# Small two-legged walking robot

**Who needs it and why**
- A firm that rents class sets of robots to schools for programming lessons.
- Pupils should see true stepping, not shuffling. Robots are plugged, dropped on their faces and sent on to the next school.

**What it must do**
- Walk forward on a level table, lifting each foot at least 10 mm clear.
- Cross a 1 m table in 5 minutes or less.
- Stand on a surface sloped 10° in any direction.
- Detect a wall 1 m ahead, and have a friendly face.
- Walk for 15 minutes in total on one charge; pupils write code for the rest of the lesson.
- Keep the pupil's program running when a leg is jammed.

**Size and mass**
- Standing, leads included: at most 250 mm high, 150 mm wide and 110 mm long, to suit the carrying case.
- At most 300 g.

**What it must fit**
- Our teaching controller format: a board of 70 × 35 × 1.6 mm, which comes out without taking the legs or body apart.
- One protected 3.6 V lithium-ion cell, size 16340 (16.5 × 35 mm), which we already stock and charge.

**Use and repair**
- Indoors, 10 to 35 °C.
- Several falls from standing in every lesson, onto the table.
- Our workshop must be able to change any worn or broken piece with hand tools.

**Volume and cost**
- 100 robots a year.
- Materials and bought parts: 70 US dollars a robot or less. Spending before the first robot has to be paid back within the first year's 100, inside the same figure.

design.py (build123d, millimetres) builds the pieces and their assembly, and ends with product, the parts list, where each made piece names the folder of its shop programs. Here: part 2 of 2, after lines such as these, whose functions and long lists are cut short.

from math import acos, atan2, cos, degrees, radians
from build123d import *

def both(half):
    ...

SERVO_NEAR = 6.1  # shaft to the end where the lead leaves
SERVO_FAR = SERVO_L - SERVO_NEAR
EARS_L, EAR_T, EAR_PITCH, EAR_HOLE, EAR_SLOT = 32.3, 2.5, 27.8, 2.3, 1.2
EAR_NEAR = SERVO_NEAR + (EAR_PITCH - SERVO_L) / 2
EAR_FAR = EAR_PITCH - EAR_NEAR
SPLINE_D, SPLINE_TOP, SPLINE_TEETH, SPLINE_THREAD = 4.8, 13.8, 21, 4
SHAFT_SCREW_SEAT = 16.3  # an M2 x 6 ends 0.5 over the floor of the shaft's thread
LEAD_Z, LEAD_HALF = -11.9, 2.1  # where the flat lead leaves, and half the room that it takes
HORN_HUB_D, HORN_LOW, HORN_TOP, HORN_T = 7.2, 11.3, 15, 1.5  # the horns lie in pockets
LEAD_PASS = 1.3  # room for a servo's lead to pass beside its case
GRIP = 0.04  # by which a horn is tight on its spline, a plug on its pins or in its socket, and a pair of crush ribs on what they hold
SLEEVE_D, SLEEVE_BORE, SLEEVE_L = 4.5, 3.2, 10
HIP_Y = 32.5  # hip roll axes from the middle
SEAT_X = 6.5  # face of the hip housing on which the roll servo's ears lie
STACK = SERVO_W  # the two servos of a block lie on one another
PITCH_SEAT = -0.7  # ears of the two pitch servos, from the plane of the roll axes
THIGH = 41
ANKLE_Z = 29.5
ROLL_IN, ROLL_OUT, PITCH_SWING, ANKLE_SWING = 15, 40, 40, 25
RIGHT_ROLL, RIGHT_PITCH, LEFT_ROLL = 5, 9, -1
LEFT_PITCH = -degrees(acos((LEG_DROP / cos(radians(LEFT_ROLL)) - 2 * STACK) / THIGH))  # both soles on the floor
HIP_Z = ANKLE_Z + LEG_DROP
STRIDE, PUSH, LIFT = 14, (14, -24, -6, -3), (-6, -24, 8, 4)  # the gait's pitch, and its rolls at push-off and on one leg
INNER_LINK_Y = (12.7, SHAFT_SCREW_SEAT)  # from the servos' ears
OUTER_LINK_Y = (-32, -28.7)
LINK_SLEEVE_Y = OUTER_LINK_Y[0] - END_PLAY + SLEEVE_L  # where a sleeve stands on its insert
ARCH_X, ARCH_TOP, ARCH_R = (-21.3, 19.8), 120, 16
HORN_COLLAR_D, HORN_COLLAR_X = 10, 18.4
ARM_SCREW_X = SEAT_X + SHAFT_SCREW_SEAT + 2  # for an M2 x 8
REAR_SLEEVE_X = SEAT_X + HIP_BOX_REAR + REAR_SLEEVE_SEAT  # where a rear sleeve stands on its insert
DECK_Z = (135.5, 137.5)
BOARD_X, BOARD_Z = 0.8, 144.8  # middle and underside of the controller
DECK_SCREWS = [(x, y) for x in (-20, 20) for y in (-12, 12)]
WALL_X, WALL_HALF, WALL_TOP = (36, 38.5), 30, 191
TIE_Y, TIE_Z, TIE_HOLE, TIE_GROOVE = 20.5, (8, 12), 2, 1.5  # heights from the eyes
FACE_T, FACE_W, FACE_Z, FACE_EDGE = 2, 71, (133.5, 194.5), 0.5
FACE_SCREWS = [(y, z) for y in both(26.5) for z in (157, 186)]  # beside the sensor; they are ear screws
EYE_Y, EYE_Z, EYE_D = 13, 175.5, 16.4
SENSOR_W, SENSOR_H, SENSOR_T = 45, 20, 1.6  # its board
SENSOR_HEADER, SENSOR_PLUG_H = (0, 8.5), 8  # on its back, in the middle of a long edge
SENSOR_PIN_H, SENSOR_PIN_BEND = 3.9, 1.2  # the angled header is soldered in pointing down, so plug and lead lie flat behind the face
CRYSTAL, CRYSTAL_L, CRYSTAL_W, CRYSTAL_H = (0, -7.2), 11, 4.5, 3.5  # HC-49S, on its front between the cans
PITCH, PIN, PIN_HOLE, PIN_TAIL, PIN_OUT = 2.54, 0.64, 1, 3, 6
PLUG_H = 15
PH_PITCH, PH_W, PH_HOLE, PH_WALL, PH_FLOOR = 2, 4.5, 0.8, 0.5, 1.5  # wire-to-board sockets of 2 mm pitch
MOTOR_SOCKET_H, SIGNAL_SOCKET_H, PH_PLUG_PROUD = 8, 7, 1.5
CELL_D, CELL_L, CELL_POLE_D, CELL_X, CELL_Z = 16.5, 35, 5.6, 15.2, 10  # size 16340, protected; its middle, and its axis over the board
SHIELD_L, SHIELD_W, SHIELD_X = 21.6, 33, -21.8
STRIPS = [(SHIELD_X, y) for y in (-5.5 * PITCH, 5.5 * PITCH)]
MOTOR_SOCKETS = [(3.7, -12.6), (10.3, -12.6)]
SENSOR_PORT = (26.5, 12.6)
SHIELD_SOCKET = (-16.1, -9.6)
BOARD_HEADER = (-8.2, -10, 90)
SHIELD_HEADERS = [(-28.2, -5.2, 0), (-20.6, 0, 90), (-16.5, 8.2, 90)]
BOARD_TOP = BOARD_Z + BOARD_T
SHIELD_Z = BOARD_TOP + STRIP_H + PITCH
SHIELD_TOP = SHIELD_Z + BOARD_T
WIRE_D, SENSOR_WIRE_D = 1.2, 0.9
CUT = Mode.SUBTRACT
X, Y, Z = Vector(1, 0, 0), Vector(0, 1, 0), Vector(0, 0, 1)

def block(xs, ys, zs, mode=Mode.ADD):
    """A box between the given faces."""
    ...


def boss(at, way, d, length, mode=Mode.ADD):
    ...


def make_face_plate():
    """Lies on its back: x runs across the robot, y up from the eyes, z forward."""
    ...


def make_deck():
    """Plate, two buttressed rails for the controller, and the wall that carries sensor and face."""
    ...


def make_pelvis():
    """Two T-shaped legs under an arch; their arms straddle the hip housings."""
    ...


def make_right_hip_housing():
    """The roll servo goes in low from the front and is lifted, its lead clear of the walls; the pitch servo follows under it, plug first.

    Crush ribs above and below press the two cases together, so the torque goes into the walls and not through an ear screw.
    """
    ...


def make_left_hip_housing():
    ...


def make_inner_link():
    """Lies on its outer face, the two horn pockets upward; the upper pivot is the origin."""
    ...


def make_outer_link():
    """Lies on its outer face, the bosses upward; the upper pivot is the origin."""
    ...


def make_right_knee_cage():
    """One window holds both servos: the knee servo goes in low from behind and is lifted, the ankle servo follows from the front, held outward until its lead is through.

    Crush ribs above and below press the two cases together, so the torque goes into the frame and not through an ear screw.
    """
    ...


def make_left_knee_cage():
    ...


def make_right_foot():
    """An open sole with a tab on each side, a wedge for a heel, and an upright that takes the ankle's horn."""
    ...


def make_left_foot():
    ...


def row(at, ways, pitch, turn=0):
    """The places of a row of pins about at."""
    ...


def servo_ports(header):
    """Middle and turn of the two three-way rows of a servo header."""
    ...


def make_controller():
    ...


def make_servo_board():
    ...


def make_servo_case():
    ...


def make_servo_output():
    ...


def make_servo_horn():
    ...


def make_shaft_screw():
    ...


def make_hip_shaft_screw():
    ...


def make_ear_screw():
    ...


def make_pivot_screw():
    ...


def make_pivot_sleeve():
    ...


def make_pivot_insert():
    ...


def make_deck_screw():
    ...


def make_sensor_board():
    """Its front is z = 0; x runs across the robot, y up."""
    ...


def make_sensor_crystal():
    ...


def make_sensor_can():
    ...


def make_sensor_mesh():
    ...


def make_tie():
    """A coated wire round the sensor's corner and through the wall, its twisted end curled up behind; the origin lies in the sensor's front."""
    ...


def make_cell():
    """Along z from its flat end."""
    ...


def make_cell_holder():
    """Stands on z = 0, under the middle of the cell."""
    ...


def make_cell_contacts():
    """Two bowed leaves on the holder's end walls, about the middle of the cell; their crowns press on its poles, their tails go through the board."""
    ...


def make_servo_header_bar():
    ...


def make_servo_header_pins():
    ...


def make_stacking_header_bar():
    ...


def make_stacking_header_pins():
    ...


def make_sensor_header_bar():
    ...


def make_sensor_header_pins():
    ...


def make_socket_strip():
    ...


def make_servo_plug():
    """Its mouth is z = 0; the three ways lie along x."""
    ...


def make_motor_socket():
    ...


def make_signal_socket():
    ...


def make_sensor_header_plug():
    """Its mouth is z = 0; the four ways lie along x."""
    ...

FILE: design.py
def make_sensor_plug():
    length, top = 5 * PH_PITCH, SIGNAL_SOCKET_H + PH_PLUG_PROUD
    with BuildPart() as plug:
        block(both(length / 2 - PH_WALL + GRIP / 2), both(PH_W / 2 - PH_WALL + GRIP / 2), (PH_FLOOR, top))
        block(both(length / 2), both(PH_W / 2), (SIGNAL_SOCKET_H, top))
        for x in both(length / 2 - 1.6):
            block([x + a for a in both(0.25)], (-PH_W / 2, 0), (SIGNAL_SOCKET_H / 2, top))
        for p in row((0, 0), 4, PH_PITCH):
            block([p.X + a for a in both(0.25)], both(0.25), (PH_FLOOR, PH_FLOOR + 4), CUT)
            boss(p + Z * top, -Z, SENSOR_WIRE_D + 0.4, 1.5, CUT)
    return plug.part


# ---------------------------------------------------------------- Places


class Leg:
    """Points and ways are given as for the right leg."""

    def __init__(self, name, side, roll, pitch):
        self.name, self.side, self.roll, self.pitch = name, side, roll, pitch
        self.hip = Pos(SEAT_X, -side * HIP_Y, HIP_Z) * Rot(side * roll, 0, 0)
        self.thigh = self.hip * Pos(-SERVO_FAR, 0, -STACK) * Rot(0, pitch, 0)
        self.knee = self.thigh * Pos(0, 0, -THIGH) * Rot(0, -pitch, 0)
        self.ankle = self.knee * Pos(SERVO_FAR, 0, -STACK)
        self.foot = self.ankle * Rot(-side * roll, 0, 0) * Pos(0, 0, -ANKLE_Z)
        self.fork = Pos(SEAT_X, -side * HIP_Y, HIP_Z)
        # Hip roll, hip pitch, knee and ankle servo, and their horns
        self.cases = [self.put(self.hip, (0, 0, 0), X, Y), self.put(self.hip, (-SERVO_FAR, PITCH_SEAT, -STACK), Y, -X),
                      self.put(self.knee, (0, PITCH_SEAT, 0), Y, -X), self.put(self.ankle, (0, 0, 0), X, Y)]
        self.horns = [self.put(self.fork, (0, 0, 0), X, Y), self.put(self.thigh, (0, PITCH_SEAT, 0), Y, -Z),
                      self.put(self.thigh, (0, PITCH_SEAT, -THIGH), Y, Z), self.put(self.foot, (0, 0, ANKLE_Z), X, -Z)]
        # Rear hip, hip pitch and knee pivot: where the sleeve stands on its insert
        self.pivots = [self.put(self.hip, (REAR_SLEEVE_X - SEAT_X, 0, 0), -X), self.put(self.hip, (-SERVO_FAR, LINK_SLEEVE_Y, -STACK), -Y), self.put(self.knee, (0, LINK_SLEEVE_Y, 0), -Y)]

    def handed(self, v):
        x, y, z = v
        return Vector(x, self.side * y, z)

    def put(self, frame, at, z_dir, x_dir=None):
        return frame * Plane(self.handed(at), z_dir=self.handed(z_dir), x_dir=x_dir and self.handed(x_dir)).location

    def point(self, frame, at=(0, 0, 0)):
        return (frame * Pos(self.handed(at))).position

    def way(self, frame, v):
        return self.point(frame, v) - frame.position


RIGHT, LEFT = LEGS = Leg("right", 1, RIGHT_ROLL, RIGHT_PITCH), Leg("left", -1, LEFT_ROLL, LEFT_PITCH)
SENSOR = Plane((WALL_X[0], 0, EYE_Z), x_dir=Y, z_dir=X).location
SERVO_HEADERS = [(BOARD_HEADER, BOARD_TOP), *[(header, SHIELD_TOP) for header in SHIELD_HEADERS]]
PLUGS = [Location((*at, z + PITCH), (0, 0, turn)) for header, z in SERVO_HEADERS for at, turn in servo_ports(header)]
ON_SENSOR, ON_PORT = SENSOR * Location((*SENSOR_HEADER, -SENSOR_T), (180, 0, 0)), Pos(*SENSOR_PORT, BOARD_TOP)  # the two ends of the sensor's lead
ON_PINS = ON_SENSOR * Location((0, SENSOR_PIN_BEND, SENSOR_PIN_H), (-90, 0, 0))


# ---------------------------------------------------------------- Leads

# The way of each servo's lead along its leg: the link that it follows and a point in that link's frame
LEG_WAYS = [
    [("hip", (-11.9, 11.5, 0)), ("hip", (-11.9, 16.5, 4))],
    [("hip", (-28, -12.6, -STACK)), ("hip", (-33.5, -6, -STACK)), ("hip", (-33, 6, -12)), ("hip", (-27, 17, -9)), ("hip", (-19, 21.5, 0))],
    [("knee", (-12, -12.6, 0)), ("knee", (-17.5, -6, 1)), ("knee", (-17, 8, 5)), ("knee", (-9, 19.5, 14)), ("thigh", (-2, 22, -16)), ("hip", (-12, 22, -6))],
    [("ankle", (-11.9, 12, 0)), ("ankle", (-11.5, 18.5, 4)), ("knee", (7.5, 20.5, 6)), ("thigh", (7, 20.5, -20)), ("hip", (-6, 20.5, -7))],
]
# On from there through the deck's skirt and over the deck: servo, plug, points
TRUNK_WAYS = {
    "right": [
        (0, 1, [(1, -16, 105), (15, -19, 110), (28, -21, 109), (37, -23, 103), (43, -28, 101), (39, -33, 106), (17, -33, 121), (-3.5, -29.5, 130.5), (-10.5, -27.5, 138), (-17, -28, 156),
                (-26, -26, 173), (-27, -23, 186), (-20, -19, 192), (-11, -14, 185), (-7, -10.5, 173)]),
        (1, 2, [(-6, -15, 106), (-7, -21, 118), (-10, -27, 130), (-14, -28, 138), (-21, -29, 148), (-31, -27, 162), (-38, -23, 176), (-38, -18, 187), (-32, -12, 190), (-28.5, -7.5, 184)]),
        (2, 3, [(-1, -12, 102), (2, -17, 112), (-2, -23, 124), (-8, -25, 132), (-13, -25, 138.5), (-22, -26, 149), (-32, -23, 163), (-37, -19, 178), (-37, -14, 191), (-32, -8, 193), (-28.5, -4.5, 186)]),
        (3, 0, [(3, -12, 102), (0, -18, 118), (-7, -22, 130), (-12, -22, 137), (-17, -23, 144), (-25, -22, 152), (-33, -20, 165), (-35, -19, 181), (-28, -17, 188), (-17, -13, 185), (-10.5, -10.5, 174)]),
    ],
    "left": [
        (0, 4, [(-4, 16, 106), (3, 22, 122), (8, 25, 133), (8, 26, 141), (-1, 27, 161), (-4, 27, 182), (-2, 24, 201), (-4, 20, 215), (-16, 14, 220), (-28, 7, 215), (-30, 3, 199), (-21, 0.5, 185)]),
        (1, 7, [(-8, 16, 108), (0, 22, 122), (8, 22, 133), (8.5, 22.5, 141), (2, 23, 161), (1, 21, 176), (-3, 18, 190), (-12, 14, 198), (-20, 11, 194), (-18.5, 8.5, 184)]),
        (2, 6, [(-3, 13, 104), (5, 20, 120), (11, 26, 132), (12, 25, 141), (8, 24, 162), (8, 24, 174), (3, 21, 189), (-7, 15, 198), (-13, 11, 193), (-15, 8.5, 184)]),
        (3, 5, [(2, 15, 104), (8, 22, 120), (13, 28, 132), (13.5, 28, 141), (12, 28, 161), (15, 28, 178), (13, 25, 197), (-2, 18, 210), (-12, 10, 203), (-18, 2, 188)]),
    ],
}
WIRE_COLOURS = ("#4a2a1a plastic", "#d2401e plastic", "#f08c14 plastic")  # ground, supply, signal


def flat_lead(spots, start, end, pitches, finishes, d):
    """The wires of a flat lead through spots (body, point). start and end are each (way, across); pitches are those of the wires at the start, on the way and at the end.

    Where it rises beside the trunk it lies flat to the robot's side, its last wire to the rear; between such places it twists evenly.
    """
    points = [Vector(p) for _, p in spots]
    steps = [(b - a).normalized() for a, b in zip(points, points[1:])]
    ways = [start[0], *[(a + b).normalized() for a, b in zip(steps, steps[1:])], end[0]]
    across = [start[1]]
    for way in ways[1:]:
        across.append((across[-1] - way * across[-1].dot(way)).normalized())
    wanted = {k: way.cross(Y) for k, ((body, _), p, way) in enumerate(zip(spots, points, ways)) if body == "trunk" and way.Z > 0.3 and ARCH_TOP < p.Z < EYE_Z}
    twists = [0]
    for k, target in (wanted | {len(ways) - 1: end[1]}).items():
        turn, first, count = (across[k].get_signed_angle(target, ways[k]) - twists[-1] + 180) % 360 - 180, twists[-1], k + 1 - len(twists)
        twists += [first + turn * (n + 1) / count for n in range(count)]
    across = [a.rotate(Axis((0, 0, 0), way), twist) for a, way, twist in zip(across, ways, twists)]
    gaps = [pitches[0], *[pitches[1]] * (len(points) - 2), pitches[2]]
    return [{"d": d, "finish": finish, "through": [[body, tuple(p + a * g * (k - (len(finishes) - 1) / 2)), tuple(way)] for (body, _), p, a, g, way in zip(spots, points, across, gaps, ways)]}
            for k, finish in enumerate(finishes)]


def turned(place, v):
    return (place * Pos(v)).position - place.position


def servo_lead(leg, servo, plug, trunk_way):
    case, socket = leg.cases[servo], PLUGS[plug]
    spots = [(f"{leg.name} {'hip' if servo < 2 else 'knee'}", (case * Pos(SERVO_NEAR - 1.5, 0, LEAD_Z)).position)]
    spots += [(f"{leg.name} {link.replace('ankle', 'knee')}", leg.point(getattr(leg, link), at)) for link, at in LEG_WAYS[servo]]
    spots += [("trunk", p) for p in trunk_way] + [("trunk", (socket * Pos(0, 0, PLUG_H - 1)).position)]
    return flat_lead(spots, (turned(case, X), turned(case, Y)), (-Z, turned(socket, X)), (WIRE_D, WIRE_D, PITCH), WIRE_COLOURS, WIRE_D)


def sensor_lead():
    """Supply, trigger, echo and ground. With its header upward the HC-SR04 has Vcc on the robot's left; the port has it at the rear"""
    a, b = (ON_PINS * Pos(0, 0, SENSOR_PLUG_H - 0.5)).position, (ON_PORT * Pos(0, 0, SIGNAL_SOCKET_H + PH_PLUG_PROUD - 0.5)).position
    spots = [("trunk", p) for p in (a, a + Vector(-0.5, 4.5, -6), b + Vector(1.5, -3, 12), b + Vector(0, 0, 6), b)]
    return flat_lead(spots, (-Z, -Y), (-Z, X), (PITCH, SENSOR_WIRE_D, PH_PITCH), ["black plastic"] * 4, SENSOR_WIRE_D)


if __name__ == "__main__":
    case, output, horn, inner_link, outer_link = make_servo_case(), make_servo_output(), make_servo_horn(), make_inner_link(), make_outer_link()
    shaft_screw, hip_shaft_screw, ear_screw, pivot_screw, deck_screw = make_shaft_screw(), make_hip_shaft_screw(), make_ear_screw(), make_pivot_screw(), make_deck_screw()
    sleeve, insert, can, mesh, tie, plug = make_pivot_sleeve(), make_pivot_insert(), make_sensor_can(), make_sensor_mesh(), make_tie(), make_servo_plug()
    bar, bar_pins, stack_bar, stack_pins, strip = make_servo_header_bar(), make_servo_header_pins(), make_stacking_header_bar(), make_stacking_header_pins(), make_socket_strip()
    motor_socket, signal_socket = make_motor_socket(), make_signal_socket()
    ears = ((0, -EAR_FAR), (0, EAR_NEAR), (1, EAR_NEAR), (2, EAR_NEAR), (3, EAR_NEAR))  # servo, and which of its ears has a screw
    assembly = Compound(children=[
        Location((0, 0, 0)) * make_pelvis(),  # Pelvis-1
        Location((0, 0, 0)) * make_deck(),  # Deck-1
        SENSOR * Pos(0, 0, WALL_X[1] - WALL_X[0]) * make_face_plate(),  # Face plate-1
        RIGHT.hip * make_right_hip_housing(),  # Right hip housing-1
        LEFT.hip * make_left_hip_housing(),  # Left hip housing-1
        RIGHT.knee * make_right_knee_cage(),  # Right knee cage-1
        LEFT.knee * make_left_knee_cage(),  # Left knee cage-1
        RIGHT.foot * make_right_foot(),  # Right foot-1
        LEFT.foot * make_left_foot(),  # Left foot-1
        *[leg.put(leg.thigh, (0, PITCH_SEAT + INNER_LINK_Y[1], 0), -Y, -Z) * inner_link for leg in LEGS],  # Inner link
        *[leg.put(leg.thigh, (0, OUTER_LINK_Y[0], 0), Y, -Z) * outer_link for leg in LEGS],  # Outer link
        *[place * case for leg in LEGS for place in leg.cases],  # Servo case
        *[place * output for leg in LEGS for place in leg.horns],  # Servo output
        *[place * horn for leg in LEGS for place in leg.horns],  # Servo horn
        *[leg.horns[0] * Pos(0, 0, ARM_SCREW_X - SEAT_X) * hip_shaft_screw for leg in LEGS],  # Hip shaft screw
        *[place * Pos(0, 0, SHAFT_SCREW_SEAT) * shaft_screw for leg in LEGS for place in leg.horns[1:]],  # Shaft screw
        *[place * ear_screw for place in [leg.cases[k] * Pos(x, 0, EAR_T) for leg in LEGS for k, x in ears] + [SENSOR * Pos(y, z - EYE_Z, WALL_X[1] + FACE_T - WALL_X[0]) for y, z in FACE_SCREWS]],  # Ear screw
        *[place * insert for leg in LEGS for place in leg.pivots],  # Pivot insert
        *[place * sleeve for leg in LEGS for place in leg.pivots],  # Pivot sleeve
        *[place * Pos(0, 0, SLEEVE_L) * pivot_screw for leg in LEGS for place in leg.pivots],  # Pivot screw
        *[Pos(x, y, DECK_Z[1]) * deck_screw for x, y in DECK_SCREWS],  # Deck screw
        SENSOR * make_sensor_board(),  # Sensor board-1
        *[SENSOR * Pos(x, 0) * can for x in both(EYE_Y)],  # Sensor can
        *[SENSOR * Pos(x, 0) * mesh for x in both(EYE_Y)],  # Sensor mesh
        SENSOR * Pos(*CRYSTAL) * make_sensor_crystal(),  # Sensor crystal-1
        ON_SENSOR * make_sensor_header_bar(),  # Sensor header bar-1
        ON_SENSOR * make_sensor_header_pins(),  # Sensor header pins-1
        *[Location((WALL_X[0], y, EYE_Z + way * TIE_Z[0]), (90 - 90 * way, 0, 0)) * tie for y in both(TIE_Y) for way in (1, -1)],  # Tie
        Pos(BOARD_X, 0, BOARD_Z) * make_controller(),  # Controller-1
        Pos(SHIELD_X, 0, SHIELD_Z) * make_servo_board(),  # Servo board-1
        Pos(CELL_X, 0, BOARD_TOP) * make_cell_holder(),  # Cell holder-1
        Pos(CELL_X, 0, BOARD_TOP + CELL_Z) * make_cell_contacts(),  # Cell contacts-1
        Location((CELL_X - CELL_L / 2, 0, BOARD_TOP + CELL_Z), (0, 90, 0)) * make_cell(),  # Cell-1
        *[Pos(*at, BOARD_TOP) * strip for at in STRIPS],  # Socket strip
        *[Location((*at, SHIELD_Z), (180, 0, 0)) * stack_bar for at in STRIPS],  # Stacking header bar
        *[Location((*at, SHIELD_Z), (180, 0, 0)) * stack_pins for at in STRIPS],  # Stacking header pins
        *[Location((x, y, z), (0, 0, turn)) * bar for (x, y, turn), z in SERVO_HEADERS],  # Servo header bar
        *[Location((x, y, z), (0, 0, turn)) * bar_pins for (x, y, turn), z in SERVO_HEADERS],  # Servo header pins
        *[Pos(*at, BOARD_TOP) * motor_socket for at in MOTOR_SOCKETS],  # Motor socket
        *[place * signal_socket for place in (ON_PORT, Pos(*SHIELD_SOCKET, SHIELD_TOP))],  # Signal socket
        *[place * plug for place in PLUGS],  # Servo plug
        ON_PINS * make_sensor_header_plug(),  # Sensor header plug-1
        ON_PORT * make_sensor_plug(),  # Sensor plug-1
    ])

    SERVO = "hobby servo micro 9 g, SG90 type, plastic gears, 5 V, 0.15 N m, with lead"
    RANGER = "ultrasonic range sensor HC-SR04, its header not fitted, 5 V 15 mA, 40 kHz"
    ANGLED = "pin header 1x4, 2.54 mm pitch, right angle, 3 A"
    HOLDER = "cell holder 1 x CR123A or 16340 for circuit boards, BX0123 size, phosphor bronze spring contacts, 5 A"
    STACKING = "pin header 1x8, 2.54 mm pitch, straight, 3 A, second pin pulled"

    def printed(name):
        return {"folder": name.lower().replace(" ", "_"), "material": "PLA", "finish": "#161618 plastic"}

    pieces = {
        **{name: printed(name) for name in ("Face plate", "Deck", "Pelvis", "Right hip housing", "Left hip housing", "Right knee cage", "Left knee cage",
                                            "Right foot", "Left foot", "Inner link", "Outer link")},
        "Controller": {"folder": "controller", "material": "FR4", "finish": "#121214 plastic"},
        "Servo board": {"folder": "servo_board", "material": "FR4", "finish": "#2f8a55 plastic"},
        "Servo case": {"bought": SERVO, "material": "PC", "finish": "#1450c8 plastic", "grams": 8.3},
        "Servo output": {"bought": SERVO, "material": "acetal (POM)", "finish": "white plastic", "grams": 0.45,
                         "threads": [{"male": False, "d": 2, "pitch": 0.4, "from": [0, 0, SPLINE_TOP], "to": [0, 0, SPLINE_TOP - SPLINE_THREAD]}]},
        "Servo horn": {"bought": "servo horn, single arm, 21-tooth spline of 4.8 mm", "material": "PA6", "finish": "white plastic", "grams": 0.3},
        "Shaft screw": {"bought": "ISO7045 M2x6", "finish": "zinc steel"},
        "Hip shaft screw": {"bought": "ISO7045 M2x8", "finish": "zinc steel"},
        "Ear screw": {"bought": "TAPPING 2.2x9.5", "finish": "zinc steel"},
        "Pivot screw": {"bought": "ISO7380 M3x14", "finish": "blackened steel"},
        "Pivot sleeve": {"bought": "round spacer M3 x 10, bore 3.2, outside 4.5, stainless steel", "material": "stainless steel 303", "finish": "stainless steel", "grams": 0.6},
        "Pivot insert": {"bought": "INSERT M3x4", "finish": "brass"},
        "Deck screw": {"bought": "thread-forming socket cap screw M3x10", "material": "steel", "finish": "blackened steel",
                       "threads": [{"male": True, "d": 3, "pitch": -0.5, "from": [0, 0, 0], "to": [0, 0, -10]}]},
        "Sensor board": {"bought": RANGER, "material": "FR4", "finish": "#1c4f9c paint", "grams": 3.6},
        "Sensor can": {"bought": RANGER, "material": "aluminium", "finish": "aluminium", "grams": 2},
        "Sensor mesh": {"bought": RANGER, "material": "steel", "finish": "#2a2926 paint", "grams": 0.1},
        "Sensor crystal": {"bought": RANGER, "material": "steel", "finish": "nickel", "grams": 0.45},
        "Sensor header bar": {"bought": ANGLED, "material": "PBT-GF30", "finish": "black plastic", "grams": 0.08},
        "Sensor header pins": {"bought": ANGLED, "material": "brass", "finish": "tin", "grams": 0.16},
        "Tie": {"bought": "twist tie, steel wire coated with black PVC, 1.3 x 40", "material": "PVC", "finish": "black plastic", "grams": 0.1, "flexible": True},
        "Cell": {"bought": "protected high-drain lithium-ion cell 16340 (IMR), 3.6 V 650 mAh, 5 A continuous, with protection circuit", "material": "steel", "finish": "#dfe3ea plastic", "grams": 17},
        "Cell holder": {"bought": HOLDER, "material": "PA6", "finish": "black plastic", "grams": 3.8},
        "Cell contacts": {"bought": HOLDER, "material": "phosphor bronze", "finish": "nickel", "grams": 0.45, "flexible": True},
        "Socket strip": {"bought": "pin header, female 1x8, 2.54 mm pitch, 8.5 mm high, 3 A, with a keying plug in its second way", "material": "PBT-GF30", "finish": "black plastic", "grams": 0.35},
        "Stacking header bar": {"bought": STACKING, "material": "PBT-GF30", "finish": "black plastic", "grams": 0.16},
        "Stacking header pins": {"bought": STACKING, "material": "brass", "finish": "tin", "grams": 0.28},
        "Servo header bar": {"bought": "pin header 2x3, 2.54 mm pitch, straight, 3 A", "material": "PBT-GF30", "finish": "black plastic", "grams": 0.12},
        "Servo header pins": {"bought": "pin header 2x3, 2.54 mm pitch, straight, 3 A", "material": "brass", "finish": "tin", "grams": 0.24},
        "Motor socket": {"bought": "board socket, 2 ways, 2 mm pitch, 8 mm high, 2 A", "material": "PA6", "finish": "#d9c48f plastic", "grams": 0.15},
        "Signal socket": {"bought": "board socket, 4 ways, 2 mm pitch, 7 mm high, 2 A", "material": "PA6", "finish": "#f1eee2 plastic", "grams": 0.3},
        "Servo plug": {"bought": "servo plug, 3 ways, 2.54 mm pitch, 3 A", "material": "PA6", "finish": "#202022 plastic", "grams": 0.4},
        "Sensor header plug": {"bought": "crimp plug, 4 ways, 2.54 mm pitch, 8 mm long, 3 A", "material": "PA6", "finish": "#202022 plastic", "grams": 0.3},
        "Sensor plug": {"bought": "crimp plug, 4 ways, 2 mm pitch, 2 A", "material": "PA6", "finish": "#f1eee2 plastic", "grams": 0.2},
    }

    def named(piece, *numbers):
        return [f"{piece}-{n}" for n in numbers]

    def put(copies, way, travel=30):
        return {"put": copies, "from": tuple(way), "travel": travel}

    bodies, joints, drives, leg_steps, heat_set = {"trunk": []}, [], [], [], []
    for k, leg in enumerate(LEGS):
        hip, thigh, knee, foot = (f"{leg.name} {link}" for link in ("hip", "thigh", "knee", "foot"))
        housing, cage, sole = (f"{leg.name.title()} {piece}-1" for piece in ("hip housing", "knee cage", "foot"))
        cases, outputs, horns = (named(piece, *range(4 * k + 1, 4 * k + 5)) for piece in ("Servo case", "Servo output", "Servo horn"))
        ear_screws, shaft_screws = named("Ear screw", *range(5 * k + 1, 5 * k + 6)), named("Shaft screw", *range(3 * k + 1, 3 * k + 4))
        inserts, sleeves, idlers = (named(piece, *range(3 * k + 1, 3 * k + 4)) for piece in ("Pivot insert", "Pivot sleeve", "Pivot screw"))
        inner, outer = f"Inner link-{k + 1}", f"Outer link-{k + 1}"
        heat_set += [[copy, host, "press"] for copy, host in zip(inserts, (housing, housing, cage))]
        bodies[hip] = [housing, *cases[:2], *ear_screws[:3], *inserts[:2], *sleeves[:2], *idlers[:2]]
        bodies[thigh] = [inner, outer, *outputs[1:3], *horns[1:3], *shaft_screws[:2]]
        bodies[knee] = [cage, *cases[2:], *ear_screws[3:], inserts[2], sleeves[2], idlers[2]]
        bodies[foot] = [sole, outputs[3], horns[3], shaft_screws[2]]

        # Over a stride the hip roll carries up to 0.047 N m rms and the knee 0.021, within the rating. On one leg both take up to 0.06, and the hip 0.1 for a moment as the other foot lifts and lands.
        inward, sideways, up = leg.way(leg.hip, Y), leg.way(leg.hip, Y * leg.side), leg.way(leg.hip, Z)
        axes = [("hip roll", "trunk", hip, leg.hip, X * leg.side, (-ROLL_OUT, ROLL_IN), leg.roll),
                ("hip pitch", hip, thigh, leg.thigh, sideways, both(PITCH_SWING), leg.pitch),
                ("knee pitch", thigh, knee, leg.knee, sideways, both(PITCH_SWING), -leg.pitch),
                ("ankle roll", knee, foot, leg.ankle, X * leg.side, both(ANKLE_SWING), -leg.roll)]
        for (name, on, moves, frame, axis, span, pose), servo in zip(axes, zip(cases, outputs)):
            joints.append({"name": f"{leg.name} {name}", "type": "hinge", "on": on, "moves": moves, "at": tuple(frame.position), "axis": tuple(axis), "range": [round(a - pose, 1) for a in span]})
            drives.append({"joint": f"{leg.name} {name}", "by": list(servo), "rated": 0.05, "peak": 0.15, "speed": 500, "brake": False})

        servos = [list(pair) for pair in zip(cases, outputs)]
        leg_steps += [
            {"group": f"{hip} block", "steps": [
                {"put": [housing]}, put(inserts[:1], -X), put(inserts[1:2], -inward),
                {"put": servos[0], "path": [tuple(up * -STACK), (40, 0, 0)]}, put(ear_screws[:2], X), put(servos[1], X, 40), put(ear_screws[2:3], inward),
                put(horns[:1], X), put(horns[1:2], inward)]},
            {"group": f"{knee} block", "steps": [
                {"put": [cage]}, put(inserts[2:], -inward), {"put": servos[2], "path": [tuple(up * -STACK), (-40, 0, 0)]}, put(ear_screws[3:4], inward),
                {"put": servos[3], "path": [tuple(inward * -LEAD_PASS), (30, 0, 0)]}, put(ear_screws[4:], X),
                put(horns[2:3], inward), put(horns[3:], X), {"put": [sole], "path": [(6, 0, 0), (0, 0, -40)]}, put(shaft_screws[2:], X)]},
            {"group": f"{leg.name} leg", "steps": [
                {"put": [inner]}, put([f"@{hip} block"], -inward), put([f"@{knee} block"], -inward, 50), put(shaft_screws[:2], inward),
                put(sleeves[1:], -inward), put([outer], -inward), put(idlers[1:], -inward)]},
            {"put": [f"@{leg.name} leg"], "path": [(HORN_COLLAR_X - SEAT_X - HORN_TOP - 0.2, 0, 0), tuple(up * -40)]},
            put([f"Hip shaft screw-{k + 1}"], X), put(sleeves[:1], -X), put(idlers[:1], -X)]

    def header(n):
        return [f"Servo header bar-{n}", f"Servo header pins-{n}"]

    on_controller = ["Cell contacts-1", *named("Socket strip", 1, 2), "Servo header pins-1", *named("Motor socket", 1, 2), "Signal socket-1"]
    on_servo_board = [*named("Stacking header pins", 1, 2), *named("Servo header pins", 2, 3, 4), "Signal socket-2"]
    joins = [
        ["Controller-1", "Deck-1", "snap"],
        *heat_set,
        # Untwisted, the ties stay in the wall and the sensor slides off them
        *[[tie, held, "tie"] for tie in named("Tie", 1, 2, 3, 4) for held in ("Sensor board-1", "Deck-1")],
        *[[part, "Controller-1", "solder"] for part in on_controller],
        *[[part, "Servo board-1", "solder"] for part in on_servo_board],
        ["Sensor header pins-1", "Sensor board-1", "solder"],
        # Plugs and strips hold by their spring contacts, and come off by hand; they are drawn as tight holes
        *[[f"Stacking header pins-{n}", f"Socket strip-{n}", "press"] for n in (1, 2)],
        *[[f"Servo plug-{n + 1}", f"Servo header pins-{n // 2 + 1}", "press"] for n in range(8)],
        ["Sensor header plug-1", "Sensor header pins-1", "press"], ["Sensor plug-1", "Signal socket-1", "press"],
        ["Cell contacts-1", "Cell-1", "clamp"],
        # A horn is pushed on its centred servo, to the nearest tooth; the controller trims the rest
        *[[f"Servo horn-{n}", f"Servo output-{n}", "press"] for n in range(1, 9)],
    ]
    order = [
        {"put": ["Pelvis-1"]}, *leg_steps,
        put(["Deck-1"], Z), put(named("Deck screw", 1, 2, 3, 4), Z),
        {"group": "sensor", "steps": [
            {"put": ["Sensor board-1", *named("Sensor can", 1, 2), *named("Sensor mesh", 1, 2), "Sensor crystal-1"]}, put(["Sensor header bar-1", "Sensor header pins-1"], -X)]},
        put(["@sensor"], -X),
        {"put": named("Tie", 1, 2, 3, 4), "in_place": "tied"},
        put(["Face plate-1"], X), put(named("Ear screw", 11, 12, 13, 14), X), put(["Sensor header plug-1"], -Z, 15),
        {"group": "controller", "steps": [
            {"put": ["Controller-1"]}, put(["Cell holder-1", "Cell contacts-1"], Z), put(named("Socket strip", 1, 2), Z), put(header(1), Z),
            put([*named("Motor socket", 1, 2), "Signal socket-1"], Z), put(["Cell-1"], Z)]},
        put(["@controller"], -X, 80),
        {"group": "servo board", "steps": [
            {"put": ["Servo board-1"]}, *[put([f"Stacking header bar-{n}", f"Stacking header pins-{n}"], -Z) for n in (1, 2)],
            *[put(header(n), Z) for n in (2, 3, 4)], put(["Signal socket-2"], Z)]},
        put(["@servo board"], Z),
        put(["Sensor plug-1"], Z, 10),
        *[put([plug], Z) for plug in named("Servo plug", *range(1, 9))],
    ]

    def pose(stance, rolls, pitch, seconds):
        """rolls: hip and ankle of the stance leg, then of the other, inward from straight. pitch: how far the stance thigh is back and the other forward."""
        move = {}
        for leg in LEGS:
            (hip, ankle), thigh = (rolls[:2], pitch) if leg is stance else (rolls[2:], -pitch)
            move |= {f"{leg.name} hip roll": hip - leg.roll, f"{leg.name} ankle roll": ankle + leg.roll, f"{leg.name} hip pitch": thigh - leg.pitch, f"{leg.name} knee pitch": leg.pitch - thigh}
        return {"move": {name: round(angle, 1) for name, angle in move.items()}, "seconds": seconds}

    def step(stance, start):
        """The weight is shifted over the stance foot. The trunk leans out over that hip, which eases its servo and lifts the free foot 22 mm; it swings through and is set down.

        Roll and pitch servos move in turn, on ramps of under 60 degrees a second, so that none starts at its stall current.
        """
        return [pose(stance, PUSH, -start, 1.1), pose(stance, LIFT, -start, 0.5), pose(stance, LIFT, STRIDE, 0.7), pose(stance, PUSH, STRIDE, 0.5), pose(stance, (0, 0, 0, 0), STRIDE, 0.5)]

    # Supply rails:
    #   cell, 3.6 V 650 mAh, protected, 5 A: through a 4 A resettable fuse and the reverse-cell and switch transistors, 0.14 ohm in all, to the step-up converter.
    #     It gives 2.1 A when walking, for 19 minutes, and 3.7 to 4 A at most; the slide switch is the stop and cuts all drives
    #   5 V, 2.1 A from the step-up converter: the limiter and the 3.3 V regulator (30 mA)
    #   5 V, 2 A from the limiter, off until the microcontroller is up: eight servos, the range sensor (15 mA) and the motor driver (idle). Walking takes 1.2 A, up to 1.9 A at its peak.
    #     A servo stalls at 0.7 A; with two or more blocked this rail alone sags, and the microcontroller switches it off
    #   3.3 V, 0.5 A, from converter or cell ahead of the limiter: microcontroller and radio; USB 5 V charges the cell with 0.25 A, watched by a thermistor
    # Each servo has its driver and potentiometer inside, and a three-wire lead (ground, 5 V, pulse) to a header with 3 A pins:
    #   right hip roll and right ankle on the controller, the other six on the servo board. The range sensor has a four-wire lead to the controller.
    cables = [wire for leg in LEGS for servo, plug, way in TRUNK_WAYS[leg.name] for wire in servo_lead(leg, servo, plug, way)] + sensor_lead()

    product = {
        "name": "Eight-servo teaching biped",
        "yearly": 100,
        "pieces": pieces,
        "bodies": bodies,
        "joins": joins,
        "joints": joints,
        "drives": drives,
        "balances": True,
        "cables": cables,
        "order": order,
        "show": step(LEFT, RIGHT_PITCH) + step(RIGHT, STRIDE),
        "spec": {"grams": 220, "volts": 3.6},
    }
